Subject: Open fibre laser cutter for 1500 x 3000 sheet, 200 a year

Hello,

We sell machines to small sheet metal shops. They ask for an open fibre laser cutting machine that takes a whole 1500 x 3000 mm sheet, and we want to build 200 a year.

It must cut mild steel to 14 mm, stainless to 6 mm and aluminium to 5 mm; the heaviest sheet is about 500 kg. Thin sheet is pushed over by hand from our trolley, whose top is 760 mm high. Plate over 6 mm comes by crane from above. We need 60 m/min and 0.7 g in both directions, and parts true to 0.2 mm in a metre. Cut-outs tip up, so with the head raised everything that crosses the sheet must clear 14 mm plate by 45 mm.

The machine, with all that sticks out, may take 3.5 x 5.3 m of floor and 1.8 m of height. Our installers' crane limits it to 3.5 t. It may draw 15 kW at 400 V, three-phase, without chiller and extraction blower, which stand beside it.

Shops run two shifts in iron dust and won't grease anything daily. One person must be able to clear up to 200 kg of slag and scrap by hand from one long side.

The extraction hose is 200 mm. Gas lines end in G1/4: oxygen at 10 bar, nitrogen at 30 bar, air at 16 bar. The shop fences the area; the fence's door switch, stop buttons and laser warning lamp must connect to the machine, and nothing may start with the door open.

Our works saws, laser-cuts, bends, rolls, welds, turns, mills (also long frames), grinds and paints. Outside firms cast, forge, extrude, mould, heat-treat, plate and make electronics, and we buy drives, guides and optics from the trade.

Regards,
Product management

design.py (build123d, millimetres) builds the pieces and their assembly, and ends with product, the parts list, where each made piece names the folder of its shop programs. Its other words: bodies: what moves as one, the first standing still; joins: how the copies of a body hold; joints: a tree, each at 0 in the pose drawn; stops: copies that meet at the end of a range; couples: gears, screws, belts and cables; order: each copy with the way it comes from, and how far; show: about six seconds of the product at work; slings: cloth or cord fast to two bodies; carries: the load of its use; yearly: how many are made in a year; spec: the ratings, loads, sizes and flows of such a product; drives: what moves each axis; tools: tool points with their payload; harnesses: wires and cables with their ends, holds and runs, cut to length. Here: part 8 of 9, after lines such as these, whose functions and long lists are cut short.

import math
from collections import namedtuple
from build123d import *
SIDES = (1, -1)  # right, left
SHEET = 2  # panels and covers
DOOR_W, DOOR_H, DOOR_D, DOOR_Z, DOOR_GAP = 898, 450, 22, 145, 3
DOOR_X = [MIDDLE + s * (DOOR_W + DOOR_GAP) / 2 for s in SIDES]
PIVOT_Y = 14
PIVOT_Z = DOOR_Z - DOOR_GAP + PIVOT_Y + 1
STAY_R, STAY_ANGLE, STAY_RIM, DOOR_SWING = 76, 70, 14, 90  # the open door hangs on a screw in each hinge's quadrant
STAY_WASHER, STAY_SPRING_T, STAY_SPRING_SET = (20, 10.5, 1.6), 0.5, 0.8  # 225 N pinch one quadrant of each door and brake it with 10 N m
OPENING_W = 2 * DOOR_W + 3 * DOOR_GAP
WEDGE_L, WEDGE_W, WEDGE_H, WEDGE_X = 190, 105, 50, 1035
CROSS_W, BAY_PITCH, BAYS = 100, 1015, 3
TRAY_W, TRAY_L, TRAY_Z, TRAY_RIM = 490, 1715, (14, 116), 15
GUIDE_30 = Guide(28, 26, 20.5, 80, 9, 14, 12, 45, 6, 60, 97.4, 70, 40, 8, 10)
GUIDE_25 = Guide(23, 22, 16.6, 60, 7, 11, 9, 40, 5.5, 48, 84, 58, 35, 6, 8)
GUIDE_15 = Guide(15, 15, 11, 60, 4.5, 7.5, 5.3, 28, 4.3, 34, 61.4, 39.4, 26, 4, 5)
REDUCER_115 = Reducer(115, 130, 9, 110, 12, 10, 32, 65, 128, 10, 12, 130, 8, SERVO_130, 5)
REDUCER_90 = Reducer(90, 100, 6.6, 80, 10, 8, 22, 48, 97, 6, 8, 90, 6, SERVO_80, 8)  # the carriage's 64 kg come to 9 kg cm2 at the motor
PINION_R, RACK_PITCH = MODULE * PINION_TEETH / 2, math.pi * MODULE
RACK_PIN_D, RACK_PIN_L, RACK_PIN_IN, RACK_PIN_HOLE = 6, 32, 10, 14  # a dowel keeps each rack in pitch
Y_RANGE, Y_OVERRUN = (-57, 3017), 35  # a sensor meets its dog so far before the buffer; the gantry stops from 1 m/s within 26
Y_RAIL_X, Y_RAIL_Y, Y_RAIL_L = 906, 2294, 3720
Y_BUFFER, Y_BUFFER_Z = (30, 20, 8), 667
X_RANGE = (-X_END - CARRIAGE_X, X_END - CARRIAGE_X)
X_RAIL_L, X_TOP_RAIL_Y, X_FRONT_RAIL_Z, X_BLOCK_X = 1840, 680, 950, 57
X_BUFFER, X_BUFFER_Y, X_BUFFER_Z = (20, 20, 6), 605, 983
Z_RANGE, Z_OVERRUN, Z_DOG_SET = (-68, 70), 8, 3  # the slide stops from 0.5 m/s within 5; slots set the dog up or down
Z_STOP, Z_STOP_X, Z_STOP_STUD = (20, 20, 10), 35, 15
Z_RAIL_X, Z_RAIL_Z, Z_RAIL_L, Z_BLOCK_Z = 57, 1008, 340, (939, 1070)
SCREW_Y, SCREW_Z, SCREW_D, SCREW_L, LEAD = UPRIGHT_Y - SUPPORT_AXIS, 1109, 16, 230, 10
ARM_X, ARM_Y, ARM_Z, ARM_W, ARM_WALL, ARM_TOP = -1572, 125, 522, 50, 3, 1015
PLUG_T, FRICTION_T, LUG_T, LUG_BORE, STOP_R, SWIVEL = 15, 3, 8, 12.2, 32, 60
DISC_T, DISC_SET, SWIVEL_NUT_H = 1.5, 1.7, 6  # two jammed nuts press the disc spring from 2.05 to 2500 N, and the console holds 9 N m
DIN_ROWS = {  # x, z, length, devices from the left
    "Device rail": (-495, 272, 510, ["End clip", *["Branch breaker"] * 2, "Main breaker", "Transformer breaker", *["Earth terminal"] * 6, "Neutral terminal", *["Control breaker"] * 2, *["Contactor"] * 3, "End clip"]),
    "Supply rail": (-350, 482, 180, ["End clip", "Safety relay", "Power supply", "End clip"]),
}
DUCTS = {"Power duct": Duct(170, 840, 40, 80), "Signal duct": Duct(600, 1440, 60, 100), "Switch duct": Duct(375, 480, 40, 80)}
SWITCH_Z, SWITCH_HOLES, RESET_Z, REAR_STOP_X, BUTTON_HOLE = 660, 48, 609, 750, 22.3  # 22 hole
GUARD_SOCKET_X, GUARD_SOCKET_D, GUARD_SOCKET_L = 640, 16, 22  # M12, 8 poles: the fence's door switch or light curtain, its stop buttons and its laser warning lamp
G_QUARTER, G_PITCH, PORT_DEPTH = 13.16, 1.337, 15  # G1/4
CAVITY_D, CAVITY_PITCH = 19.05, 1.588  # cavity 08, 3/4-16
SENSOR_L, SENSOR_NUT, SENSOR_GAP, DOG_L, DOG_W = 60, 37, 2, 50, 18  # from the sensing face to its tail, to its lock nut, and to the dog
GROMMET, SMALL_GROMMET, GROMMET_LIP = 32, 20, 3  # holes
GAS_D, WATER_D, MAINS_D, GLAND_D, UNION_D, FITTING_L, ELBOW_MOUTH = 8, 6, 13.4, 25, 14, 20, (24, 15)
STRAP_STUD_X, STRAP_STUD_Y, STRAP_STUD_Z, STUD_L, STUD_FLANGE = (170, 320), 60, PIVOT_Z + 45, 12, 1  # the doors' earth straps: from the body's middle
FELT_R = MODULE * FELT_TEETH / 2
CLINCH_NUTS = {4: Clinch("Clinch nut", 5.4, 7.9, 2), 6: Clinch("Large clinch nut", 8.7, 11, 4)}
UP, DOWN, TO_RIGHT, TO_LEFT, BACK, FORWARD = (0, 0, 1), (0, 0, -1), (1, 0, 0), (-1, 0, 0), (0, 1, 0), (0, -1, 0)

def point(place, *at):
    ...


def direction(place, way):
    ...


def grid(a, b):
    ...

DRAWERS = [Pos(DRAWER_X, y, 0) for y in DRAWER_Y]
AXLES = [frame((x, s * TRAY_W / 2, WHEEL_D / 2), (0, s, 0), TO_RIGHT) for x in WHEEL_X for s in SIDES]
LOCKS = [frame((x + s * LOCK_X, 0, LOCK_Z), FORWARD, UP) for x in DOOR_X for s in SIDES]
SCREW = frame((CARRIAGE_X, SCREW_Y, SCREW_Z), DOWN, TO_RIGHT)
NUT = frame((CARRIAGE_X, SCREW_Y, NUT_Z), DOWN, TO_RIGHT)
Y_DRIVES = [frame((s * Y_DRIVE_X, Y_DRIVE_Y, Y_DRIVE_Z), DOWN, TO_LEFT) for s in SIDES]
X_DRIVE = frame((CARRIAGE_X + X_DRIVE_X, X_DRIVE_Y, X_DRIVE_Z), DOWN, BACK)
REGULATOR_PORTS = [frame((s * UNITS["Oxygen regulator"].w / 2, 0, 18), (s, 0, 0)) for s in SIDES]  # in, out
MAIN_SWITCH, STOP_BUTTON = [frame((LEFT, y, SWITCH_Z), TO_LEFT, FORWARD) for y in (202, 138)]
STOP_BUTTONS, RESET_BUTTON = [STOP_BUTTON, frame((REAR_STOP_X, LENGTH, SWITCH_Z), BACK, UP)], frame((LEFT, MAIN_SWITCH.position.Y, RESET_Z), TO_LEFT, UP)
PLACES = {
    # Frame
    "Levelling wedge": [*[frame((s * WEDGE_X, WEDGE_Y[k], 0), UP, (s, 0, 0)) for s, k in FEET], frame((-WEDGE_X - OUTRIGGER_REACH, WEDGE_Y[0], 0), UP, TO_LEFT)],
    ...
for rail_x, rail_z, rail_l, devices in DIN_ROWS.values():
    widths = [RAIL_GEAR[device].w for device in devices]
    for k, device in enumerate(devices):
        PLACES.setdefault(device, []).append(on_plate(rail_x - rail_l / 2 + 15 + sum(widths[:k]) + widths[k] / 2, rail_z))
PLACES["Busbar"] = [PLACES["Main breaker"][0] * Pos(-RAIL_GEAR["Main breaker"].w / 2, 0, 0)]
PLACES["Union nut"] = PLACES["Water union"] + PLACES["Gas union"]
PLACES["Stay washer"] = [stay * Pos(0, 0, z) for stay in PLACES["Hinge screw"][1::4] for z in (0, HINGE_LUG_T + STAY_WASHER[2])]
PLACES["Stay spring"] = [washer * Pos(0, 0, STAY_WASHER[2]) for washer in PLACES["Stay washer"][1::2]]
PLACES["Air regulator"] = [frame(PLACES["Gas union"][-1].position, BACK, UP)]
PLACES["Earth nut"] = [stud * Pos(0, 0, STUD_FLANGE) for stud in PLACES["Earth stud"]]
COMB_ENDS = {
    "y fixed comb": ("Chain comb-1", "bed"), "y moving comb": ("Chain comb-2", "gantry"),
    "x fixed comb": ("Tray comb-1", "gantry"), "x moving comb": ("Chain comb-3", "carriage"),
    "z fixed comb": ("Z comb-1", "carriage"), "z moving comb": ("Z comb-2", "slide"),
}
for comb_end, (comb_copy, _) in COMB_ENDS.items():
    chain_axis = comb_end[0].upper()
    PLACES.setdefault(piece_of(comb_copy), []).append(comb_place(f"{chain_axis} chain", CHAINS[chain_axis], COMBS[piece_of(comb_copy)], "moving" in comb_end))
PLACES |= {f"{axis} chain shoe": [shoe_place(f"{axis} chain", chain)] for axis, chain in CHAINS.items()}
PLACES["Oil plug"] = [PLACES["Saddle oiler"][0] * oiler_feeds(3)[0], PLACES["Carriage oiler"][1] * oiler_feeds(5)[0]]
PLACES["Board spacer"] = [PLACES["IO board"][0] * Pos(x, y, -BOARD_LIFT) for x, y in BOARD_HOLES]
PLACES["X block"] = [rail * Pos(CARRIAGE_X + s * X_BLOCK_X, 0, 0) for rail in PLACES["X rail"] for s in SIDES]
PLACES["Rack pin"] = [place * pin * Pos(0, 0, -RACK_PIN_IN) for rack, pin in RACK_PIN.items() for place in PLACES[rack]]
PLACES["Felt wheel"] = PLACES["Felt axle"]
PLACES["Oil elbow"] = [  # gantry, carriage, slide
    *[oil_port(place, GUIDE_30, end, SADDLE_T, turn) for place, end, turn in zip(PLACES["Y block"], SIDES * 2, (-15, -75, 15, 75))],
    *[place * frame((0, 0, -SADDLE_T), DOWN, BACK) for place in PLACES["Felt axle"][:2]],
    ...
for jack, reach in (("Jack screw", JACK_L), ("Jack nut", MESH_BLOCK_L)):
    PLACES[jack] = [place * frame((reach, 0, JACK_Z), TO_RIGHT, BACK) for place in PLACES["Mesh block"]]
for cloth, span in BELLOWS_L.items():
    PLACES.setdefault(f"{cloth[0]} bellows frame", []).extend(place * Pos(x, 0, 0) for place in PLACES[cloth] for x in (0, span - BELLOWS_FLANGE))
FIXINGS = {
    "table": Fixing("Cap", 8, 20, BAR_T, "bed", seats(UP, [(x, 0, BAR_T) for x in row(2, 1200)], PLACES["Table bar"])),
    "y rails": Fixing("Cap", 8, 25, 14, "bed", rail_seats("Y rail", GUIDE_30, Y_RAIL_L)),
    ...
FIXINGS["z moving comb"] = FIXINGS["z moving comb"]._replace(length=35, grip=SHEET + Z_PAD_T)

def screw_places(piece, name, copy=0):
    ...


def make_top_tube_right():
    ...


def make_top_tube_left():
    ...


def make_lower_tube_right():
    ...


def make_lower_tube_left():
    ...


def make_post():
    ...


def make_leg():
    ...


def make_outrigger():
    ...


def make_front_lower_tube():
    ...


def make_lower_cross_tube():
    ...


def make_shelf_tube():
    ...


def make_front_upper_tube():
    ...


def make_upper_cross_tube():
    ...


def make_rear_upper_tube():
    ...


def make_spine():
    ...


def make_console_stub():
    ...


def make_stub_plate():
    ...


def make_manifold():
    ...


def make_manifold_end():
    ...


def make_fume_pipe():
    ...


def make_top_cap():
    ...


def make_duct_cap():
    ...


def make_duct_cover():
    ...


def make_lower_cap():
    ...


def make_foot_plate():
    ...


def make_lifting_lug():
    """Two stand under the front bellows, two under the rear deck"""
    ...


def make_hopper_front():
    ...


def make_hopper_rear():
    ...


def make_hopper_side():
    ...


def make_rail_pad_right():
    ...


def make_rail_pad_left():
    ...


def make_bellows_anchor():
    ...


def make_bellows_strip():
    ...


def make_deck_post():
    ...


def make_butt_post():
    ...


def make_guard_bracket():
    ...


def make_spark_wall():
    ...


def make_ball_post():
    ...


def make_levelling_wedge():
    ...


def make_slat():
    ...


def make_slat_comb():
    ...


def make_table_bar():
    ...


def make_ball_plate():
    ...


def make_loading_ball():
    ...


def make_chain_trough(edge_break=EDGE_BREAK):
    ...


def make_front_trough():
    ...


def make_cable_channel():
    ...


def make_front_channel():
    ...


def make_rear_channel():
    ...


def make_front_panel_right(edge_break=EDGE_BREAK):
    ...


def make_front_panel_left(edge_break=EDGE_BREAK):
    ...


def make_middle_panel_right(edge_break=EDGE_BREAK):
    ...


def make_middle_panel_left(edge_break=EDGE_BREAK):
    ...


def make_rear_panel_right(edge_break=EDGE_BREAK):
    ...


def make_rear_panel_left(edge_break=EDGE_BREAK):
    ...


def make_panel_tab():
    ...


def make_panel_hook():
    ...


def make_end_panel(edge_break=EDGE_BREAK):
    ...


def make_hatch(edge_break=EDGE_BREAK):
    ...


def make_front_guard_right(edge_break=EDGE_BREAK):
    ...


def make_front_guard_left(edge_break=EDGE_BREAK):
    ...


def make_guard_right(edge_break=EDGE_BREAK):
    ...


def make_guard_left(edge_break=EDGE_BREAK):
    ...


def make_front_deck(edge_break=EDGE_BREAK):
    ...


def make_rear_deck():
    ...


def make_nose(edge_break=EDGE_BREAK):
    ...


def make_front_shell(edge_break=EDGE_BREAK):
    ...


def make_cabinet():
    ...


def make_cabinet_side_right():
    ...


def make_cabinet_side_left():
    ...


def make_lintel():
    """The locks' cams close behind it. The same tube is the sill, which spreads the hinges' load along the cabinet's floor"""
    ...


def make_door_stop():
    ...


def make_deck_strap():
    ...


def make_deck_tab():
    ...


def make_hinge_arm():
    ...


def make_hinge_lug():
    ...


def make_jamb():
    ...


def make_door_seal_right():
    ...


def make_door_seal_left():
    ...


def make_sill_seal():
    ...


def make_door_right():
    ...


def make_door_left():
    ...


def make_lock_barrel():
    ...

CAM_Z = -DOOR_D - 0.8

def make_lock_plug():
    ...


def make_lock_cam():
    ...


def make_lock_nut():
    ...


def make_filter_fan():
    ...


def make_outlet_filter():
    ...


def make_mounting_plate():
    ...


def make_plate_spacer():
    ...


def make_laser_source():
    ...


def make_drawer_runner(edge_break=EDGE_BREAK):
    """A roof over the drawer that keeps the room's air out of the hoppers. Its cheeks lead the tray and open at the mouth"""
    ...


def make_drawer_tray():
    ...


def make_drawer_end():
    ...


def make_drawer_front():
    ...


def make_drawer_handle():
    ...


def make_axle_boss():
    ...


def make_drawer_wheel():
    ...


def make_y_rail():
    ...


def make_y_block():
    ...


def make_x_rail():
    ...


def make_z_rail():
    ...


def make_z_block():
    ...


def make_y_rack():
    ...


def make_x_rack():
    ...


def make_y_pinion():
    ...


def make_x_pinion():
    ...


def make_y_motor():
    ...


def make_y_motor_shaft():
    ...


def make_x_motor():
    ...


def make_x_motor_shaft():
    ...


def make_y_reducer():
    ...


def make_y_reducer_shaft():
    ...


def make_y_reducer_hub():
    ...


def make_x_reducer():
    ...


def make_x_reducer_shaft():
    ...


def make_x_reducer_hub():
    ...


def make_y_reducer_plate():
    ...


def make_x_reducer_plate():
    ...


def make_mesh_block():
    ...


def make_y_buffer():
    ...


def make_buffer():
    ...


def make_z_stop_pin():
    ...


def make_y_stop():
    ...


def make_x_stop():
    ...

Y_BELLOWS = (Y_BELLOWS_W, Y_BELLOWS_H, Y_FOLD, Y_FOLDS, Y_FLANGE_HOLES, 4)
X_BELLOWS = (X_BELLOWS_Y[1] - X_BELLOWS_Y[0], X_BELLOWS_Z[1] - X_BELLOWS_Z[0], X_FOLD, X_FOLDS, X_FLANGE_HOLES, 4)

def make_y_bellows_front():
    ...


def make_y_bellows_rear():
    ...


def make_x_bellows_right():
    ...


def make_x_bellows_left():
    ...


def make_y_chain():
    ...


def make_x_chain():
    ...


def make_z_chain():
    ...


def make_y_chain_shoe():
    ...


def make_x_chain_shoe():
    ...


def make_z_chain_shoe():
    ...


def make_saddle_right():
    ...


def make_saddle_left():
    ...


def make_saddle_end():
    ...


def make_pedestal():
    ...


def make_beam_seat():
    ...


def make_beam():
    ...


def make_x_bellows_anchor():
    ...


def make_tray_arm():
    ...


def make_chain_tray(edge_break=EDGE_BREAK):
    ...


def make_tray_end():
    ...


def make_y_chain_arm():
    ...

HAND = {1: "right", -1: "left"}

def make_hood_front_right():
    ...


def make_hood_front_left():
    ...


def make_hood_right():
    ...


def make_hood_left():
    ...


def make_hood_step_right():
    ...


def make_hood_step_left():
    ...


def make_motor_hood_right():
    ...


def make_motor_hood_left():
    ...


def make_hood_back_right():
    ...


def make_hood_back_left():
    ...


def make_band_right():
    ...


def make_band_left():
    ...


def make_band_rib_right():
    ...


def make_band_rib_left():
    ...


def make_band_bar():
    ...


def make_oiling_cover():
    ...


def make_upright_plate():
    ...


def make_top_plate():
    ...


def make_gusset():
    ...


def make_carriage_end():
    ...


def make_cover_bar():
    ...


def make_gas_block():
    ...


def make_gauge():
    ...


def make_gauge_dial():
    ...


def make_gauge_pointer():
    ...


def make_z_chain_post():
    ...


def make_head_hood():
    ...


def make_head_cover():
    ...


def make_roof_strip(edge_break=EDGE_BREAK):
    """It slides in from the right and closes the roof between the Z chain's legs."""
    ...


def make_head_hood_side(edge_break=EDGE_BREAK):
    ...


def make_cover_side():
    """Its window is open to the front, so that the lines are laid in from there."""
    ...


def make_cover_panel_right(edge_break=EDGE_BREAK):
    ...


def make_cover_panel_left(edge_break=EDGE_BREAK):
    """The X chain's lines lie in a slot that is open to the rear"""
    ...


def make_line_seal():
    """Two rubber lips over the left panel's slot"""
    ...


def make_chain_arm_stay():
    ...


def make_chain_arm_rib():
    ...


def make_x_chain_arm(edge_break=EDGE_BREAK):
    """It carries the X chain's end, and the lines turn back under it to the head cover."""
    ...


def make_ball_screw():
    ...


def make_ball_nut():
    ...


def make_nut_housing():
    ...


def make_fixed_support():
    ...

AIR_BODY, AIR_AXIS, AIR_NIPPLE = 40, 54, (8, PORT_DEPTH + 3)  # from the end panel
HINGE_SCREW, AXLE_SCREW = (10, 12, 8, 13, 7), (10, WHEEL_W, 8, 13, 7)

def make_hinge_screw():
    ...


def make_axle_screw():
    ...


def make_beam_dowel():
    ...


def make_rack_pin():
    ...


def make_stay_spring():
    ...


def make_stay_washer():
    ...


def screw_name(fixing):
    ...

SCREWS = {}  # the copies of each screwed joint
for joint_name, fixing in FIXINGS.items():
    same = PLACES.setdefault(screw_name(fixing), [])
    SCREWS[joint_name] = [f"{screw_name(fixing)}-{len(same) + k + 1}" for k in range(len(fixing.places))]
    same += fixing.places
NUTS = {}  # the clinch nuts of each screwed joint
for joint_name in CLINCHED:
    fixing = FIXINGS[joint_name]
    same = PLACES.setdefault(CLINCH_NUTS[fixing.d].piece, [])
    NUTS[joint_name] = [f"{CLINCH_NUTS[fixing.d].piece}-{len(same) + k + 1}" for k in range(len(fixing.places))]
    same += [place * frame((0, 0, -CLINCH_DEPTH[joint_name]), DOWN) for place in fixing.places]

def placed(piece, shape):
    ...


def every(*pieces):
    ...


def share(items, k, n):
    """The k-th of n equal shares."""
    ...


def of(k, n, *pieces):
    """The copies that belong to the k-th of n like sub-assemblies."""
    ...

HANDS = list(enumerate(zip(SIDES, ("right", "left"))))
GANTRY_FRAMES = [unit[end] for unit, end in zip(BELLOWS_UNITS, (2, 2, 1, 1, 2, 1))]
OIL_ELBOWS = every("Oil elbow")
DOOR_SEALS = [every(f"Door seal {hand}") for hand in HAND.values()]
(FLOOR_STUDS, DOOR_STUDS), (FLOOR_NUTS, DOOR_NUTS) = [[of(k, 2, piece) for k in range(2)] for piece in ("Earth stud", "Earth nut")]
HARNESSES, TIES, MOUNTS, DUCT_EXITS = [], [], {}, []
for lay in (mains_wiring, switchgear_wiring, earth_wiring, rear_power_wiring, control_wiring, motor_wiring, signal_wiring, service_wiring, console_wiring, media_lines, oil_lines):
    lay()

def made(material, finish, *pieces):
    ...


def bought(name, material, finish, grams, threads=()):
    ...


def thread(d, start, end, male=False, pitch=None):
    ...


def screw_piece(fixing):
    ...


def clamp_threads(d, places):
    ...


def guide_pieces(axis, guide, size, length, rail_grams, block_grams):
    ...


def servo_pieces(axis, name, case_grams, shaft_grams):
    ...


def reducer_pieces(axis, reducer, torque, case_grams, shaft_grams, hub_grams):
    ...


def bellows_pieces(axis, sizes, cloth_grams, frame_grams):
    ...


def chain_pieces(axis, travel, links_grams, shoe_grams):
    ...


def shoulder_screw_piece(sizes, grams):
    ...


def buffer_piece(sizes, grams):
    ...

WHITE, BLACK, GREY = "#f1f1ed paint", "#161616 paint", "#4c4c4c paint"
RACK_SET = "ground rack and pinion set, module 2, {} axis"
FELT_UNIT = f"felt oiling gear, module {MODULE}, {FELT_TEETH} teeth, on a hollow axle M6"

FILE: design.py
HEAD_UNIT = "fibre laser cutting head 3 kW, autofocus, QBH bayonet clamp, with height sensor"
HEAD_PIECES = ("Cutting head", "Head lens", "Head window", "Ceramic ring", "Nozzle")
LOCK_UNIT = "cam lock 19 x 22, cam 45"
GAUGE_UNIT = "back-entry pressure gauge 63, 0 to 40 bar, G1/4"
SCREW_UNIT = f"ball screw and nut 16 x 10, thread {SCREW_L} long, 10.8 kN"
FIXED_UNIT, FREE_UNIT = "bearing unit BK12, angular-contact pair with lock nut", "bearing unit BF12, deep-groove"
HANDLE_UNIT, STOP_UNIT = "main switch handle, red on yellow, for a padlock, plate 64 x 64", "emergency stop button 22, 40 mm head, 2 NC, turn to release"
RESET_UNIT = "push button 22, flush, blue, 1 NO"
CASED = ("PA6-GF30 V0", "light grey plastic")
UNION_THREADS = [thread(UNION_D, (0, 0, 0), (0, 0, -10), True, 1), thread(G_QUARTER, (0, 0, PORT_DEPTH + 3), (0, 0, 3), pitch=G_PITCH)]

PIECES = {
    **made("mild steel S235", BLACK, "Foot plate", "Leg", "Outrigger", "Lifting lug", "Lower tube right", "Lower tube left", "Post", "Top tube right", "Top tube left", "Lower cap", "Top cap"),
    **made("mild steel S235", BLACK, "Front lower tube", "Lower cross tube", "Shelf tube", "Front upper tube", "Upper cross tube", "Rear upper tube", "Spine", "Drawer runner"),
    **made("mild steel S235", BLACK, "Manifold", "Manifold end", "Fume pipe", "Hopper front", "Hopper rear", "Hopper side", "Rail pad right", "Rail pad left"),
    **made("mild steel S235", BLACK, "Bellows anchor", "Deck post", "Ball post", "Console stub", "Stub plate", "Table bar", "Slat comb", "Chain trough", "Front trough", "Cable channel", "Front channel", "Rear channel"),
    **made("mild steel S235", BLACK, "Saddle right", "Saddle left", "Saddle end", "Saddle skirt right", "Saddle skirt left", "Pedestal", "Beam seat", "Y chain arm", "X bellows anchor", "Service plate"),
    **made("mild steel S235", BLACK, "Spark wall", "Duct cap", "Bellows strip", "Fibre rest", "Butt post", "Guard bracket"),
    **made("steel DC01", WHITE, "Duct cover"),
    **made("structural steel S355", BLACK, "Carriage end"),
    **made("mild steel S235", BLACK, "Z chain post", "Arm plate"),
    **made("mild steel S235", "blackened steel", "Y stop", "X stop", "Y reducer plate", "X reducer plate", "Mesh block", "Y dog", "X dog", "Z dog"),
    **made("mild steel S235", "steel", "Slat"),
    **made("mild steel S235", WHITE, "Lintel", "Jamb", "Door stop", "Deck strap", "Deck tab", "Hinge arm", "Hinge lug", "Drawer handle", "Axle boss", "Band bar", "Arm tube", "Arm post", "Post plug", "Swivel lug", "Desk"),
    **made("steel DC01", WHITE, "Front panel right", "Front panel left", "Middle panel right", "Middle panel left", "Rear panel right", "Rear panel left", "Panel tab", "Panel hook", "End panel", "Hatch"),
    **made("steel DC01", WHITE, "Front shell", "Cabinet", "Cabinet side right", "Cabinet side left", "Door right", "Door left", "Drawer tray", "Drawer end", "Drawer front"),
    **made("steel DC01", WHITE, "Band right", "Band left", "Band rib right", "Band rib left", "Head cover", "Roof strip", "Cover side"),
    **made("steel DC01", BLACK, *[f"{piece} {hand}" for piece in ("Hood front", "Hood", "Hood step", "Motor hood", "Hood back", "Cover panel") for hand in HAND.values()], "Front deck", "Rear deck", "Pinion guard", "Chain comb", "Tray comb", "Z comb"),
    **made("steel DC01", GREY, "Front guard right", "Front guard left", "Guard right", "Guard left"),
    **made("stainless steel 304", "stainless", "Nose", "Oiling cover"),
    **made("galvanised steel DX51D", "zinc steel", "Mounting plate"),
    **made("aluminium 6063-T6", BLACK, "Beam"),
    **made("aluminium 5052-H32", BLACK, "Chain tray", "Tray arm", "Tray end"),
    **made("aluminium 5052-H32", WHITE, "X chain arm"),
    **made("aluminium 6061-T6", "aluminium", "Upright plate", "Top plate", "Gusset", "Cover bar", "Gas block", "Nut housing", "Z motor plate", "Z slide", "Z chain arm", "Valve block"),
    **made("FR4", "#1f6b3a plastic", "IO board"),
    **made("stainless steel 304", "stainless", "Ball plate"),
    "Sill": made("mild steel S235", WHITE, "Lintel")["Lintel"],
    **made("steel DC01", WHITE, "Head hood", "Head hood side"),
    **made("aluminium 5052-H32", WHITE, "Chain arm stay"),
    **made("aluminium 6063-T6", WHITE, "Chain arm rib"),
    **made("aluminium 6061-T6", "aluminium", "Z chain pad"),
    **made("mild steel S235", BLACK, "Partition"),
    **made("rubber CR", "black rubber", "Line seal"),
    **guide_pieces("Y", GUIDE_30, 30, Y_RAIL_L, 16270, 880),
    **guide_pieces("X", GUIDE_25, 25, X_RAIL_L, 5710, 510),
    **guide_pieces("Z", GUIDE_15, 15, Z_RAIL_L, 490, 180),
    **servo_pieces("Y", "servo motor with encoder, flange 130, 400 V 1.5 kW, 2000 rpm", 5829, 690),
    **servo_pieces("X", "servo motor with encoder, flange 80, 230 V 0.75 kW, 3000 rpm, rotor 2.9 kg cm2", 2588, 312),
    **servo_pieces("Z", "servo motor with encoder and brake, flange 60, 230 V 0.4 kW, 3000 rpm", 1540, 160),
    **reducer_pieces("Y", REDUCER_115, 290, 6084, 810, 468),
    **reducer_pieces("X", REDUCER_90, 100, 2886, 290, 222),
    **bellows_pieces("Y", Y_BELLOWS, 2000, 205),
    **bellows_pieces("X", X_BELLOWS, 1050, 185),
    "Y rack": bought(RACK_SET.format("Y"), "steel C45", "ground steel", 6600),
    "Y pinion": bought(RACK_SET.format("Y"), "case-hardening steel 16MnCr5", "ground steel", 830),
    "X rack": bought(RACK_SET.format("X"), "steel C45", "ground steel", 6600),
    "X pinion": bought(RACK_SET.format("X"), "case-hardening steel 16MnCr5", "ground steel", 720),
    "Ball screw": bought(SCREW_UNIT, "bearing steel", "bright steel", 380, [thread(12, (0, 0, -36), (0, 0, -22), True, 1)]),
    "Ball nut": bought(SCREW_UNIT, "bearing steel", "grey steel", 241, [thread(6, *[point(NUT.inverse() * PLACES["Oil elbow"][-1], 0, 0, z) for z in (0, -6)])]),
    "Fixed support": bought(FIXED_UNIT, "steel C45", "blackened steel", 361),
    "Fixed support inner": bought(FIXED_UNIT, "bearing steel", "ground steel", 60, [thread(12, (0, 0, -35), (0, 0, -27), pitch=1)]),
    "Free support": bought(FREE_UNIT, "steel C45", "blackened steel", 258),
    "Free support bearing": bought(FREE_UNIT, "bearing steel", "ground steel", 20),
    "Coupling": bought("bellows coupling 10 N m, 40 x 44, bores 10 and 14", "aluminium hubs, stainless steel bellows", "aluminium", 94, clamp_threads(4, screw_places("Coupling", "coupling"))),
    **chain_pieces("Y", Y_RANGE, 6800, 320),
    **chain_pieces("X", X_RANGE, 3700, 290),
    **chain_pieces("Z", Z_RANGE, 1100, 96),
    "Y buffer": buffer_piece(Y_BUFFER, 35),
    "Buffer": buffer_piece(X_BUFFER, 15),
    "Z stop pin": bought("stop pin 20 x 20, steel core 18 in a bonded polyurethane sleeve, stud M10 x 15", "alloy steel 42CrMo4", "black rubber", 42, [thread(Z_STOP[2], (0, 0, 0), (0, 0, -Z_STOP_STUD), True)]),
    "Levelling wedge": bought(f"levelling wedge {WEDGE_L} x {WEDGE_W} x {WEDGE_H}, 2500 kg", "cast iron", "#8fae9a paint", 5200),
    "Loading ball": bought("ball transfer unit 20, two-hole flange, 100 kg", "steel", "zinc steel", 150),
    "Laser source": bought("fibre laser source 1.5 kW, water cooled, 400 V 5000 W", "aluminium and steel", "grey paint", 45000),
    "Lock barrel": bought(LOCK_UNIT, "zinc die-cast", "black paint", 24, [thread(19, (0, 0, 0), (0, 0, -DOOR_D), True, 1)]),
    "Lock plug": bought(LOCK_UNIT, "zinc die-cast", "black paint", 18, [thread(5, (0, 0, CAM_Z), (0, 0, CAM_Z + 9))]),
    "Lock cam": bought(LOCK_UNIT, "zinc steel", "zinc steel", 15, [thread(5, (0, 0, CAM_Z), (0, 0, CAM_Z + 7), True)]),
    "Lock nut": bought(LOCK_UNIT, "zinc steel", "zinc steel", 3.2, [thread(19, (0, 0, -SHEET), (0, 0, -SHEET - 3), pitch=1)]),
    "Filter fan": bought("cabinet filter fan 160, 55 m3/h, 24 V 5 W", "abs v0", "white plastic", 1000),
    "Outlet filter": bought("cabinet outlet filter 160", "abs v0", "white plastic", 250),
    "Door seal right": bought(f"self-adhesive foam strip 12 x 4.5, {DOOR_W + 2 * (DOOR_H + DOOR_GAP)} long", "foam", "black rubber", 15),
    "Door seal left": bought(f"self-adhesive foam strip 12 x 4.5, {DOOR_W + DOOR_H + DOOR_GAP} long", "foam", "black rubber", 11),
    "Sill seal": bought(f"self-adhesive foam strip 20 x 20, {OPENING_W} long", "foam", "black rubber", 100),
    "Drawer wheel": bought("solid wheel 60 x 20, bore 10, plain bearing, nylon, 80 kg", "PA6", "black plastic", 80),
    "Cutting head": bought(HEAD_UNIT, "aluminium", "aluminium", 3900),
    "Head lens": bought(HEAD_UNIT, "quartz glass", "clear", 7),
    "Head window": bought(HEAD_UNIT, "quartz glass", "clear", 6),
    "Ceramic ring": bought(HEAD_UNIT, "alumina", "white plastic", 10),
    "Nozzle": bought(HEAD_UNIT, "copper", "copper", 30),
    "Fibre plug": bought("QBH plug on the delivery fibre, water cooled", "stainless steel", "stainless", 350),
    "Gauge": bought(GAUGE_UNIT, "brass", "chrome", 110, [thread(G_QUARTER, (0, 0, 0), (0, 0, -11), True, G_PITCH)]),
    "Gauge dial": bought(GAUGE_UNIT, "aluminium", "white paint", 4),
    "Gauge pointer": bought(GAUGE_UNIT, "aluminium", "black paint", 0.4),
    "Arm elbow": bought("weld elbow for square tube 50 x 3, 90 degrees", "mild steel S235", WHITE, 190),
    "Monitor": bought("monitor 21 inch with USB hub, VESA 100, 24 V 20 W", "ABS", "black plastic", 3500, [thread(4, (x, y, 0), (x, y, 10)) for x, y in grid(100, 100)]),
    "Keyboard": bought("wireless keyboard 350 x 140", "ABS", "black plastic", 500),
    "Mouse": bought("wireless mouse", "ABS", "black plastic", 90),
    "Hinge screw": shoulder_screw_piece(HINGE_SCREW, 22),
    "Axle screw": shoulder_screw_piece(AXLE_SCREW, 27),
    "Friction washer": bought("plastic washer M12, 13 x 37 x 3, wide, nylon", "pa66", "white plastic", 3.2),
    "Disc spring": bought(f"disc spring 25 x 12.2 x {DISC_T}, free height 2.05, set to {DISC_SET}", "spring steel 51CrV4", "blackened steel", 4.4),
    "Stay washer": bought("plastic washer M10, 10.5 x 20 x 1.6, nylon", "pa66", "white plastic", 0.4),
    "Stay spring": bought(f"disc spring 20 x 10.2 x {STAY_SPRING_T}, free height 1.15, set to {STAY_SPRING_SET}", "spring steel 51CrV4", "blackened steel", 0.9),
    "Plate spacer": bought("spacer sleeve 9 x 18 x 10", "steel", "zinc steel", 15),
    "Board spacer": bought("spacer sleeve 4.5 x 8 x 10", "PA6", "white plastic", 0.4),
    "Y drive": bought("servo drive 1.5 kW, 400 V, 5.4 A, safe torque off, dynamic brake, 80 x 180 x 180", "aluminium and PC", "dark grey plastic", 2300),
    "X drive": bought("servo drive 0.75 kW, 230 V, 5.5 A, safe torque off, dynamic brake, 70 x 168 x 180", "aluminium and PC", "dark grey plastic", 1600),
    "Z drive": bought("servo drive 0.4 kW, 230 V, 2.8 A, safe torque off, dynamic brake, 40 x 168 x 170", "aluminium and PC", "dark grey plastic", 1000),
    "Computer": bought("fanless industrial computer with four-axis motion card, 24 V 60 W", "aluminium", "aluminium", 3500),
    "Height controller": bought("capacitive height and focus controller 24 V 25 W", "aluminium", "black paint", 600),
    "Transformer": bought("control transformer 400 V to 230 V, 2000 VA, enclosed", "electrical steel and copper", "grey paint", 20000),
    "Oxygen regulator": bought("proportional pressure valve for oxygen, G1/4, 10 bar, 0 to 10 V, 24 V 3 W", "aluminium", "aluminium", 350, [thread(G_QUARTER, port.position, point(port, 0, 0, -PORT_DEPTH), pitch=G_PITCH) for port in REGULATOR_PORTS]),
    "Flow switch": bought("water flow switch, closes at 1 l/min, reed contact 24 V, for tube 6, 10 bar", "brass", "nickel", 380),
    "Air regulator": bought("air filter regulator with gauge and outlet nipple, G1/4, 5 um, 20 bar", "aluminium", "light grey paint", 330, [thread(G_QUARTER, *[(0, 0, z) for z in AIR_NIPPLE[::-1]], True, G_PITCH)]),
    "Gas valve": bought("cartridge solenoid valve 2/2 with check, size 08, oxygen clean, 40 bar, 24 V 14 W", "brass", "black plastic", 260, [thread(CAVITY_D, (0, 0, 0), (0, 0, -12), True, CAVITY_PITCH)]),
    "Oil pump": bought("lubrication pump 2 L tank, 24 V 20 W, 15 bar", "aluminium and clear abs", "grey paint", 2600),
    "Felt wheel": bought(FELT_UNIT, "felt", "#b9a98a plastic", 8),
    "Felt axle": bought(FELT_UNIT, "steel C45", "blackened steel", 45, [thread(6, (0, 0, 0), (0, 0, -9), True)]),
    "Oil elbow": bought("compression elbow M6 for oil tube 4", "brass", "brass", 11, [thread(6, (0, 0, 0), (0, 0, -5), True)]),
    "Saddle oiler": bought("oil metering distributor, 3 outlets of 0.1 cm3, clamp ring ports for tube 4", "aluminium and brass", "brass", 130),
    "Carriage oiler": bought("oil metering distributor, 5 outlets of 0.06 cm3, clamp ring ports for tube 4", "aluminium and brass", "brass", 190),
    "Limit sensor": bought("inductive sensor M12 x 1 with lock nut, range 4 mm, PNP 24 V", "brass, nickel plated", "nickel", 33, [thread(12, (0, 0, 0), (0, 0, 5 - SENSOR_NUT), True, 1)]),
    "Sensor spacer": bought("spacer sleeve 12.5 x 18 x 10", "steel", "zinc steel", 10),
    **{rail: bought(f"DIN rail 35 x 7.5, {length} long", "steel", "zinc steel", round(length / 3)) for rail, (_, _, length, _) in DIN_ROWS.items()},
    **{duct: bought(f"slotted wiring duct {w} x {h}, {length} long", "PVC", "grey plastic", round(0.0045 * h * length)) for duct, (_, length, w, h) in DUCTS.items()},
    **{f"{duct} lid": bought(f"snap lid for wiring duct {w}, {length} long", "PVC", "grey plastic", round(0.14 * length)) for duct, (_, length, w, _) in DUCTS.items()},
    "Busbar": bought("insulated pin busbar, 3-phase, 12 poles, 63 A", "copper and PVC", "light grey plastic", 110),
    "Tie mount": bought("self-adhesive cable tie mount 19 x 19", "PA6", "black plastic", 1),
    "Grommet": bought(f"rubber grommet for hole {GROMMET} in sheet {SHEET}", "rubber", "black rubber", 5),
    "Small grommet": bought(f"rubber grommet for hole {SMALL_GROMMET} in sheet {SHEET}", "rubber", "black rubber", 3),
    "Post grommet": bought(f"rubber grommet for hole {GROMMET} in sheet {ARM_WALL}", "rubber", "black rubber", 5),
    "Mains gland": bought("cable gland M25 x 1.5 for 11 to 17", "PA6", "black plastic", 18, [thread(GLAND_D, (0, 0, 0), (0, 0, -10), True, 1.5)]),
    "Gland nut": bought("lock nut M25 x 1.5", "PA6", "black plastic", 2, [thread(GLAND_D, (0, 0, -SHEET), (0, 0, -SHEET - 5), pitch=1.5)]),
    "Guard socket": bought("panel socket M12, 8 poles, solder cups, M16 x 1.5", "brass, nickel plated", "nickel", 22, [thread(GUARD_SOCKET_D, (0, 0, 0), (0, 0, -10), True, 1.5)]),
    "Guard socket nut": bought("lock nut M16 x 1.5", "brass, nickel plated", "nickel", 5, [thread(GUARD_SOCKET_D, (0, 0, -SHEET), (0, 0, -SHEET - 5), pitch=1.5)]),
    **{piece: bought(f"bulkhead union M14 x 1, G1/4 to tube {d}, 40 bar", "brass", "nickel", 36, UNION_THREADS) for piece, d in (("Gas union", GAS_D), ("Water union", WATER_D))},
    "Union nut": bought("lock nut M14 x 1", "brass", "nickel", 7, [thread(UNION_D, (0, 0, -SHEET), (0, 0, -SHEET - 5), pitch=1)]),
    **{piece: bought(f"compression {kind} G1/4 to tube {GAS_D}, oxygen clean, 40 bar", "brass", "nickel", grams, [thread(G_QUARTER, (0, 0, 0), (0, 0, -10), True, G_PITCH)]) for piece, kind, grams in (("Gas fitting", "fitting", 33), ("Gas elbow", "elbow", 70))},
    "Oil plug": bought("blanking plug for oil tube 4", "brass", "brass", 2),
    "Earth stud": bought(f"weld stud M6 x {STUD_L}, copper flashed", "mild steel S235", "copper", 3, [thread(6, (0, 0, STUD_FLANGE), (0, 0, STUD_L), True)]),
    "End clip": bought("end clip for DIN rail 35", *CASED, 8),
    "Main breaker": bought("circuit breaker 3-pole C25 400 V, screw clamp terminals", *CASED, 340),
    "Branch breaker": bought("circuit breaker 3-pole C16 400 V, screw clamp terminals", *CASED, 320),
    "Transformer breaker": bought("transformer protection circuit breaker 3-pole 400 V, 4 to 6.3 A, set to 5 A, screw clamp terminals", *CASED, 340),
    "Control breaker": bought("circuit breaker 1-pole C10 230 V", *CASED, 110),
    "Contactor": bought("contactor 3-pole 25 A with mirror contact, coil 24 V DC", *CASED, 380),
    "Safety relay": bought("safety relay 24 V: three two-channel inputs, monitored reset, feedback loop, five outputs, a lamp output, two contacts", *CASED, 480),
    "Power supply": bought("rail power supply 24 V 10 A 240 W", *CASED, 1000),
    "Earth terminal": bought("earth terminal 10 mm2, bonded to its rail", CASED[0], "green plastic", 28),
    "Neutral terminal": bought("three bridged rail terminals 2.5 mm2 24 A", CASED[0], "blue plastic", 24),
    "Main switch": bought("main switch 63 A, 3-pole with earth terminal, 400 V, shrouded", *CASED, 260, [thread(4, (x, y, -SHEET), (x, y, -13)) for x, y in grid(SWITCH_HOLES, SWITCH_HOLES)]),
    "Main switch plate": bought(HANDLE_UNIT, "PA6", "yellow plastic", 25),
    "Main switch knob": bought(HANDLE_UNIT, "PA6", "red plastic", 25),
    "Stop button": bought(STOP_UNIT, "PA6", "yellow plastic", 35, [thread(22, (0, 0, 0), (0, 0, -14), True, 1)]),
    "Stop button head": bought(STOP_UNIT, "PA6", "red plastic", 15),
    "Stop button nut": bought(STOP_UNIT, "PA6", "black plastic", 2, [thread(22, (0, 0, -SHEET), (0, 0, -SHEET - 6), pitch=1)]),
    "Reset button": bought(RESET_UNIT, "PA6", "black plastic", 25, [thread(22, (0, 0, 0), (0, 0, -14), True, 1)]),
    "Reset button head": bought(RESET_UNIT, "PA6", "blue plastic", 4),
    "Reset button nut": bought(RESET_UNIT, "PA6", "black plastic", 2, [thread(22, (0, 0, -SHEET), (0, 0, -SHEET - 6), pitch=1)]),
    "Jack screw": {"bought": "ISO4026 M6x25"},
    "Jack nut": {"bought": "ISO4032 M6"},
    "Earth nut": {"bought": "ISO7040 M6"},
    "Bimetal washer": bought("copper-clad aluminium washer 6.5 x 15 x 1", "aluminium", "copper", 0.6),
    "Swivel nut": {"bought": "ISO4035 M12"},
    **{nut.piece: {"bought": f"CLINCH M{m}"} for m, nut in CLINCH_NUTS.items()},
    "Beam dowel": {"bought": "ISO2338 8x30"},
    "Rack pin": {"bought": f"ISO2338 {RACK_PIN_D}x{RACK_PIN_L}"},

    **{screw_name(fixing): screw_piece(fixing) for fixing in FIXINGS.values()},
}


# ---------------------------------------------------------------- Bodies and joints

RACK_DRIVES = [("right", "Y", 0, 2, "gantry", "y axis", Y_DRIVES[0], 1), ("left", "Y", 1, 2, "gantry", "y axis", Y_DRIVES[1], -1), ("x", "X", 0, 1, "carriage", "x axis", X_DRIVE, -1)]
BODIES = {
    "bed": [],
    "gantry": [
        *every("Y block", "Saddle right", "Saddle left", "Saddle end", "Pedestal", "Beam seat", "Beam dowel", "Beam", "X rail", "X rack", "X stop", "X bellows anchor"),
        *every("Y reducer plate", "Y reducer", "Y motor", "Y chain arm", "Y bellows front", "Y bellows rear", "Tray arm", "Chain tray", "Y chain", "X chain shoe", "Band bar", "Oiling cover"),
        *every(*[f"{piece} {hand}" for piece in ("Hood front", "Hood", "Hood step", "Motor hood", "Hood back", "Band", "Band rib") for hand in HAND.values()]),
        *every("Mesh block")[:2], *every("Jack screw")[:2], *every("Jack nut")[:2], *every("Buffer"), *every("Limit sensor")[:2], *GANTRY_FRAMES, *every("Sensor spacer", "X dog"),
        *every("Saddle skirt right", "Saddle skirt left", "Fibre rest", "Saddle oiler"), *every("Felt axle")[:2], *OIL_ELBOWS[:6], *every("Tray end"), "Oil plug-1", "Rack pin-5",
    ],
    "carriage": [
        *every("X block", "Upright plate", "Top plate", "Gusset", "Carriage end", "Cover bar", "X reducer plate", "X reducer", "X motor", "X bellows right", "X bellows left"),
        *every("Gas block", "Gauge", "Gauge dial", "Gauge pointer", "Z chain post", "Z chain shoe", "X chain", "Head cover", "Roof strip", "Cover side", "Cover panel right", "Cover panel left", "X chain arm"),
        *every("Z rail", "Fixed support", "Free support", "Z motor plate", "Z motor"), "Mesh block-3", "Jack screw-3", "Jack nut-3",
        *every("Z stop pin"), *every("Limit sensor")[2:], *every("X bellows frame")[::3], "Pinion guard-1", "Felt axle-3", "Carriage oiler-1", *OIL_ELBOWS[6:11],
        *every("Bimetal washer", "Gas elbow", "Head hood", "Head hood side", "Line seal", "Chain arm stay", "Chain arm rib"),
    ],
    "slide": every("Z block", "Ball nut", "Nut housing", "Z slide", "Z chain arm", "Z chain pad", "Z chain", "Z dog", *HEAD_PIECES) + ["Fibre plug-1", "Carriage oiler-2", "Oil plug-2", *OIL_ELBOWS[11:]],
    "z screw": every("Ball screw", "Fixed support inner", "Free support bearing", "Coupling", "Z motor shaft"),  # only the bearing's inner ring turns
    "main switch": every("Main switch knob"),
    "stop button": ["Stop button head-1"],
    "rear stop button": ["Stop button head-2"],
    "reset button": ["Reset button head-1"],
    "console": every("Swivel lug", "Desk", "Monitor", "Keyboard", "Mouse"),
}


def joint(name, kind, on, moves, place, axis, **more):
    return {"name": name, "type": kind, "on": on, "moves": moves, "at": list(place.position), "axis": list(axis), **more}


def stop(name, at, *between):
    return {"joint": name, "at": at, "between": list(between)}


JOINTS = [
    joint("y axis", "slide", "bed", "gantry", PLACES["Y block"][0], BACK, range=Y_RANGE),
    joint("x axis", "slide", "gantry", "carriage", PLACES["X block"][0], TO_RIGHT, range=X_RANGE),
    joint("z axis", "slide", "carriage", "slide", PLACES["Z block"][0], UP, range=Z_RANGE),
    joint("z screw", "hinge", "carriage", "z screw", SCREW, UP),
    joint("console", "hinge", "bed", "console", PLACES["Swivel lug"][0], UP, range=[-SWIVEL, SWIVEL], holds_by=["Friction washer-1", "Swivel lug-1"]),
    joint("main switch", "hinge", "bed", "main switch", MAIN_SWITCH, TO_RIGHT, range=[0, 90]),
    *[joint(name, "slide", "bed", name, place, direction(place, DOWN), range=[0, 5]) for name, place in zip(("stop button", "rear stop button", "reset button"), (*STOP_BUTTONS, RESET_BUTTON))],
]
STOPS = [
    stop("y axis", Y_RANGE[0], "Saddle end-1", "Y buffer-1"), stop("y axis", Y_RANGE[1], "Saddle end-2", "Y buffer-2"),
    stop("x axis", X_RANGE[0], "Carriage end-2", "Buffer-2"), stop("x axis", X_RANGE[1], "Carriage end-1", "Buffer-1"),
    stop("z axis", Z_RANGE[0], "Nut housing-1", "Z stop pin-1"), stop("z axis", Z_RANGE[1], "Nut housing-1", "Z stop pin-2"),
    *[stop("console", side * SWIVEL, "Swivel lug-1", *SCREWS["swivel stop"]) for side in SIDES],
]
COUPLES = [{"follows": "z screw", "drive": "z axis", "ratio": -360 / LEAD, "between": ["Ball screw-1", "Ball nut-1"], "unit": True}]
for (name, axis, k, n, carrier, slide, place, sense), felt, axle in zip(RACK_DRIVES, every("Felt wheel"), PLACES["Felt axle"]):
    BODIES[f"{name} felt"] = [felt]
    BODIES[f"{name} pinion"] = of(k, n, f"{axis} pinion", f"{axis} reducer shaft")
    BODIES[f"{name} rotor"] = of(k, n, f"{axis} motor shaft", f"{axis} reducer hub")
    JOINTS += [joint(f"{name} {body}", "hinge", carrier, f"{name} {body}", at, UP) for body, at in (("pinion", place), ("rotor", place), ("felt", axle))]
    COUPLES += [  # on the Y axis, felt wheel and pinion run on from the rack named to the one behind it
        {"follows": f"{name} felt", "drive": slide, "ratio": sense * math.degrees(1 / FELT_R), "between": [felt, of(k, n, f"{axis} rack")[0]]},
        {"follows": f"{name} pinion", "drive": slide, "ratio": sense * math.degrees(1 / PINION_R), "between": of(k, n, f"{axis} pinion", f"{axis} rack")[:2], "unit": True},
        {"follows": f"{name} rotor", "drive": f"{name} pinion", "ratio": (REDUCER_115 if axis == "Y" else REDUCER_90).ratio, "between": of(k, n, f"{axis} reducer hub", f"{axis} reducer shaft"), "unit": True},
    ]
for k, (_, hand) in HANDS:
    leaf, locks = f"{hand} door", [f"lock {2 * k + n + 1}" for n in range(2)]
    BODIES[leaf] = [f"Door {hand}-1", every("Filter fan", "Outlet filter")[k], *of(k, 2, "Hinge lug", "Lock barrel", "Lock nut"), *DOOR_SEALS[k], DOOR_STUDS[k], DOOR_NUTS[k]]
    JOINTS.append(joint(leaf, "hinge", "bed", leaf, Pos(DOOR_X[k], PIVOT_Y, PIVOT_Z), TO_RIGHT, range=[0, DOOR_SWING], after={lock: 90 for lock in locks}, holds_by=of(k, 2, "Stay washer", "Hinge lug")[1:3]))
    STOPS += [stop(leaf, 0, f"Door {hand}-1", "Door stop-1"), *[stop(leaf, DOOR_SWING, *pair) for pair in zip(of(k, 2, "Hinge lug"), of(k, 2, "Hinge screw")[1::2])]]
    for lock, plug, cam, place in zip(locks, of(k, 2, "Lock plug"), of(k, 2, "Lock cam"), share(LOCKS, k, 2)):
        BODIES[lock] = [plug, cam]
        JOINTS.append(joint(lock, "hinge", leaf, lock, place, FORWARD, range=[0, 90]))
for k, place in enumerate(DRAWERS):
    cart = f"drawer {k + 1}"
    BODIES[cart] = of(k, BAYS, "Drawer tray", "Drawer end", "Drawer front", "Drawer handle", "Axle boss", "Axle screw")
    JOINTS.append(joint(cart, "slide", "bed", cart, place, TO_RIGHT, range=[0, TRAY_L], comes_out=True))  # it rolls on the floor between the runner's cheeks
    STOPS.append(stop(cart, 0, *of(k, BAYS, "Drawer front", "Drawer runner")[:2]))
    for copy, axle in zip(of(k, BAYS, "Drawer wheel"), AXLES):
        wheel = copy.lower().replace("-", " ")
        BODIES[wheel] = [copy]
        JOINTS.append(joint(wheel, "hinge", cart, wheel, place * axle, BACK))
for copy, body in COMB_ENDS.values():
    BODIES[body].append(copy)
for mount, host in MOUNTS.items():
    next((copies for copies in BODIES.values() if host in copies), BODIES["bed"]).append(mount)
for joint_name, fixing in FIXINGS.items():
    BODIES[fixing.body] += SCREWS[joint_name] + NUTS.get(joint_name, [])


def thrust(reducer, torque):
    """N at the rack from N m at the motor; the reducer passes 97%."""
    return round(torque * reducer.ratio * 0.97 * 1000 / PINION_R)


def feed(reducer, rpm):
    return round(rpm / 60 / reducer.ratio * 2 * math.pi * PINION_R)


def lift(torque):
    """N at the ball nut; the screw passes 90%."""
    return round(torque * 0.9 * 2000 * math.pi / LEAD)


if __name__ == "__main__":
    assembly = Compound(children=[
        *placed("Levelling wedge", make_levelling_wedge()),  # Levelling wedge
        *placed("Foot plate", make_foot_plate()),  # Foot plate
        *placed("Leg", make_leg()),  # Leg
        *placed("Outrigger", make_outrigger()),  # Outrigger
        *placed("Lifting lug", make_lifting_lug()),  # Lifting lug
        *placed("Lower tube right", make_lower_tube_right()),  # Lower tube right
        *placed("Lower tube left", make_lower_tube_left()),  # Lower tube left
        *placed("Post", make_post()),  # Post
        *placed("Top tube right", make_top_tube_right()),  # Top tube right
        *placed("Top tube left", make_top_tube_left()),  # Top tube left
        *placed("Lower cap", make_lower_cap()),  # Lower cap
        *placed("Top cap", make_top_cap()),  # Top cap
        *placed("Duct cap", make_duct_cap()),  # Duct cap
        *placed("Duct cover", make_duct_cover()),  # Duct cover
        *placed("Front lower tube", make_front_lower_tube()),  # Front lower tube
        *placed("Lower cross tube", make_lower_cross_tube()),  # Lower cross tube
        *placed("Shelf tube", make_shelf_tube()),  # Shelf tube
        *placed("Front upper tube", make_front_upper_tube()),  # Front upper tube
        *placed("Upper cross tube", make_upper_cross_tube()),  # Upper cross tube
        *placed("Rear upper tube", make_rear_upper_tube()),  # Rear upper tube
        *placed("Manifold", make_manifold()),  # Manifold
        *placed("Manifold end", make_manifold_end()),  # Manifold end
        *placed("Fume pipe", make_fume_pipe()),  # Fume pipe
        *placed("Spine", make_spine()),  # Spine
        *placed("Hopper front", make_hopper_front()),  # Hopper front
        *placed("Hopper rear", make_hopper_rear()),  # Hopper rear
        *placed("Hopper side", make_hopper_side()),  # Hopper side
        *placed("Rail pad right", make_rail_pad_right()),  # Rail pad right
        *placed("Rail pad left", make_rail_pad_left()),  # Rail pad left
        *placed("Bellows anchor", make_bellows_anchor()),  # Bellows anchor
        *placed("Bellows strip", make_bellows_strip()),  # Bellows strip
        *placed("Deck post", make_deck_post()),  # Deck post
        *placed("Butt post", make_butt_post()),  # Butt post
        *placed("Guard bracket", make_guard_bracket()),  # Guard bracket
        *placed("Spark wall", make_spark_wall()),  # Spark wall
        *placed("Ball post", make_ball_post()),  # Ball post
        *placed("Console stub", make_console_stub()),  # Console stub
        *placed("Stub plate", make_stub_plate()),  # Stub plate
        *placed("Rear channel", make_rear_channel()),  # Rear channel
        *placed("Table bar", make_table_bar()),  # Table bar
        *placed("Slat comb", make_slat_comb()),  # Slat comb
        *placed("Slat", make_slat()),  # Slat
        *placed("Ball plate", make_ball_plate()),  # Ball plate
        *placed("Loading ball", make_loading_ball()),  # Loading ball
        *placed("Chain trough", make_chain_trough()),  # Chain trough
        *placed("Front trough", make_front_trough()),  # Front trough
        *placed("Cable channel", make_cable_channel()),  # Cable channel
        *placed("Front channel", make_front_channel()),  # Front channel
        *placed("Front panel right", make_front_panel_right()),  # Front panel right
        *placed("Front panel left", make_front_panel_left()),  # Front panel left
        *placed("Middle panel right", make_middle_panel_right()),  # Middle panel right
        *placed("Middle panel left", make_middle_panel_left()),  # Middle panel left
        *placed("Rear panel right", make_rear_panel_right()),  # Rear panel right
        *placed("Rear panel left", make_rear_panel_left()),  # Rear panel left
        *placed("Panel tab", make_panel_tab()),  # Panel tab
        *placed("Panel hook", make_panel_hook()),  # Panel hook
        *placed("End panel", make_end_panel()),  # End panel
        *placed("Hatch", make_hatch()),  # Hatch
        *placed("Front guard right", make_front_guard_right()),  # Front guard right
        *placed("Front guard left", make_front_guard_left()),  # Front guard left
        *placed("Guard right", make_guard_right()),  # Guard right
        *placed("Guard left", make_guard_left()),  # Guard left
        *placed("Front deck", make_front_deck()),  # Front deck
        *placed("Rear deck", make_rear_deck()),  # Rear deck
        *placed("Nose", make_nose()),  # Nose
        *placed("Front shell", make_front_shell()),  # Front shell
        *placed("Cabinet", make_cabinet()),  # Cabinet
        *placed("Cabinet side right", make_cabinet_side_right()),  # Cabinet side right
        *placed("Cabinet side left", make_cabinet_side_left()),  # Cabinet side left
        *placed("Lintel", make_lintel()),  # Lintel
        *placed("Sill", make_lintel()),  # Sill
        *placed("Door stop", make_door_stop()),  # Door stop
        *placed("Deck strap", make_deck_strap()),  # Deck strap
        *placed("Deck tab", make_deck_tab()),  # Deck tab
        *placed("Hinge arm", make_hinge_arm()),  # Hinge arm
        *placed("Hinge lug", make_hinge_lug()),  # Hinge lug
        *placed("Hinge screw", make_hinge_screw()),  # Hinge screw
        *placed("Stay washer", make_stay_washer()),  # Stay washer
        *placed("Stay spring", make_stay_spring()),  # Stay spring
        *placed("Jamb", make_jamb()),  # Jamb
        *placed("Door seal right", make_door_seal_right()),  # Door seal right
        *placed("Door seal left", make_door_seal_left()),  # Door seal left
        *placed("Sill seal", make_sill_seal()),  # Sill seal
        *placed("Door right", make_door_right()),  # Door right
        *placed("Door left", make_door_left()),  # Door left
        *placed("Lock barrel", make_lock_barrel()),  # Lock barrel
        *placed("Lock plug", make_lock_plug()),  # Lock plug
        *placed("Lock cam", make_lock_cam()),  # Lock cam
        *placed("Lock nut", make_lock_nut()),  # Lock nut
        *placed("Filter fan", make_filter_fan()),  # Filter fan
        *placed("Outlet filter", make_outlet_filter()),  # Outlet filter
        *placed("Mounting plate", make_mounting_plate()),  # Mounting plate
        *placed("Plate spacer", make_plate_spacer()),  # Plate spacer
        *placed("Laser source", make_laser_source()),  # Laser source
        *placed("Drawer runner", make_drawer_runner()),  # Drawer runner
        *placed("Drawer tray", make_drawer_tray()),  # Drawer tray
        *placed("Drawer end", make_drawer_end()),  # Drawer end
        *placed("Drawer front", make_drawer_front()),  # Drawer front
        *placed("Drawer handle", make_drawer_handle()),  # Drawer handle
        *placed("Axle boss", make_axle_boss()),  # Axle boss
        *placed("Drawer wheel", make_drawer_wheel()),  # Drawer wheel
        *placed("Axle screw", make_axle_screw()),  # Axle screw
        *placed("Y rail", make_y_rail()),  # Y rail
        *placed("Y block", make_y_block()),  # Y block
        *placed("Y rack", make_y_rack()),  # Y rack
        *placed("Y stop", make_y_stop()),  # Y stop
        *placed("Y buffer", make_y_buffer()),  # Y buffer
        *placed("Y bellows front", make_y_bellows_front()),  # Y bellows front
        *placed("Y bellows rear", make_y_bellows_rear()),  # Y bellows rear
        *placed("Y reducer plate", make_y_reducer_plate()),  # Y reducer plate
        *placed("Y reducer", make_y_reducer()),  # Y reducer
        *placed("Y reducer shaft", make_y_reducer_shaft()),  # Y reducer shaft
        *placed("Y reducer hub", make_y_reducer_hub()),  # Y reducer hub
        *placed("Y pinion", make_y_pinion()),  # Y pinion
        *placed("Y motor", make_y_motor()),  # Y motor
        *placed("Y motor shaft", make_y_motor_shaft()),  # Y motor shaft
        *placed("Mesh block", make_mesh_block()),  # Mesh block
        *placed("Y chain", make_y_chain()),  # Y chain
        *placed("Y chain arm", make_y_chain_arm()),  # Y chain arm
        *placed("Saddle right", make_saddle_right()),  # Saddle right
        *placed("Saddle left", make_saddle_left()),  # Saddle left
        *placed("Saddle end", make_saddle_end()),  # Saddle end
        *placed("Pedestal", make_pedestal()),  # Pedestal
        *placed("Beam seat", make_beam_seat()),  # Beam seat
        *placed("Beam dowel", make_beam_dowel()),  # Beam dowel
        *placed("Rack pin", make_rack_pin()),  # Rack pin
        *placed("Beam", make_beam()),  # Beam
        *placed("X rail", make_x_rail()),  # X rail
        *placed("X rack", make_x_rack()),  # X rack
        *placed("X stop", make_x_stop()),  # X stop
        *placed("Buffer", make_buffer()),  # Buffer
        *placed("X bellows anchor", make_x_bellows_anchor()),  # X bellows anchor
        *placed("X bellows right", make_x_bellows_right()),  # X bellows right
        *placed("X bellows left", make_x_bellows_left()),  # X bellows left
        *placed("Tray arm", make_tray_arm()),  # Tray arm
        *placed("Chain tray", make_chain_tray()),  # Chain tray
        *placed("Tray end", make_tray_end()),  # Tray end
        *placed("X chain", make_x_chain()),  # X chain
        *placed("Hood front right", make_hood_front_right()),  # Hood front right
        *placed("Hood right", make_hood_right()),  # Hood right
        *placed("Hood step right", make_hood_step_right()),  # Hood step right
        *placed("Motor hood right", make_motor_hood_right()),  # Motor hood right
        *placed("Hood back right", make_hood_back_right()),  # Hood back right
        *placed("Band right", make_band_right()),  # Band right
        *placed("Hood front left", make_hood_front_left()),  # Hood front left
        *placed("Hood left", make_hood_left()),  # Hood left
        *placed("Hood step left", make_hood_step_left()),  # Hood step left
        *placed("Motor hood left", make_motor_hood_left()),  # Motor hood left
        *placed("Hood back left", make_hood_back_left()),  # Hood back left
        *placed("Band left", make_band_left()),  # Band left
        *placed("Band rib right", make_band_rib_right()),  # Band rib right
        *placed("Band rib left", make_band_rib_left()),  # Band rib left
        *placed("Band bar", make_band_bar()),  # Band bar
        *placed("Oiling cover", make_oiling_cover()),  # Oiling cover
        *placed("Upright plate", make_upright_plate()),  # Upright plate
        *placed("Top plate", make_top_plate()),  # Top plate
        *placed("Gusset", make_gusset()),  # Gusset
        *placed("Carriage end", make_carriage_end()),  # Carriage end
        *placed("Cover bar", make_cover_bar()),  # Cover bar
        *placed("X reducer plate", make_x_reducer_plate()),  # X reducer plate
        *placed("X reducer", make_x_reducer()),  # X reducer
        *placed("X reducer shaft", make_x_reducer_shaft()),  # X reducer shaft
        *placed("X reducer hub", make_x_reducer_hub()),  # X reducer hub
        *placed("X pinion", make_x_pinion()),  # X pinion
        *placed("X motor", make_x_motor()),  # X motor
        *placed("X motor shaft", make_x_motor_shaft()),  # X motor shaft
        *placed("Gas block", make_gas_block()),  # Gas block
        *placed("Gauge", make_gauge()),  # Gauge
        *placed("Gauge dial", make_gauge_dial()),  # Gauge dial
        *placed("Gauge pointer", make_gauge_pointer()),  # Gauge pointer
        *placed("Z chain post", make_z_chain_post()),  # Z chain post
        *placed("Z chain", make_z_chain()),  # Z chain
        *placed("Y chain shoe", make_y_chain_shoe()),  # Y chain shoe
        *placed("X chain shoe", make_x_chain_shoe()),  # X chain shoe
        *placed("Z chain shoe", make_z_chain_shoe()),  # Z chain shoe
        *placed("Head cover", make_head_cover()),  # Head cover
        *placed("Head hood", make_head_hood()),  # Head hood
        *placed("Head hood side", make_head_hood_side()),  # Head hood side
        *placed("Line seal", make_line_seal()),  # Line seal
        *placed("Roof strip", make_roof_strip()),  # Roof strip
        *placed("Cover side", make_cover_side()),  # Cover side
        *placed("Cover panel right", make_cover_panel_right()),  # Cover panel right
        *placed("Cover panel left", make_cover_panel_left()),  # Cover panel left
        *placed("X chain arm", make_x_chain_arm()),  # X chain arm
        *placed("Chain arm stay", make_chain_arm_stay()),  # Chain arm stay
        *placed("Chain arm rib", make_chain_arm_rib()),  # Chain arm rib
        *placed("Z rail", make_z_rail()),  # Z rail
        *placed("Z block", make_z_block()),  # Z block
        *placed("Ball screw", make_ball_screw()),  # Ball screw
        *placed("Ball nut", make_ball_nut()),  # Ball nut
        *placed("Nut housing", make_nut_housing()),  # Nut housing
        *placed("Z stop pin", make_z_stop_pin()),  # Z stop pin
        *placed("Fixed support", make_fixed_support()),  # Fixed support
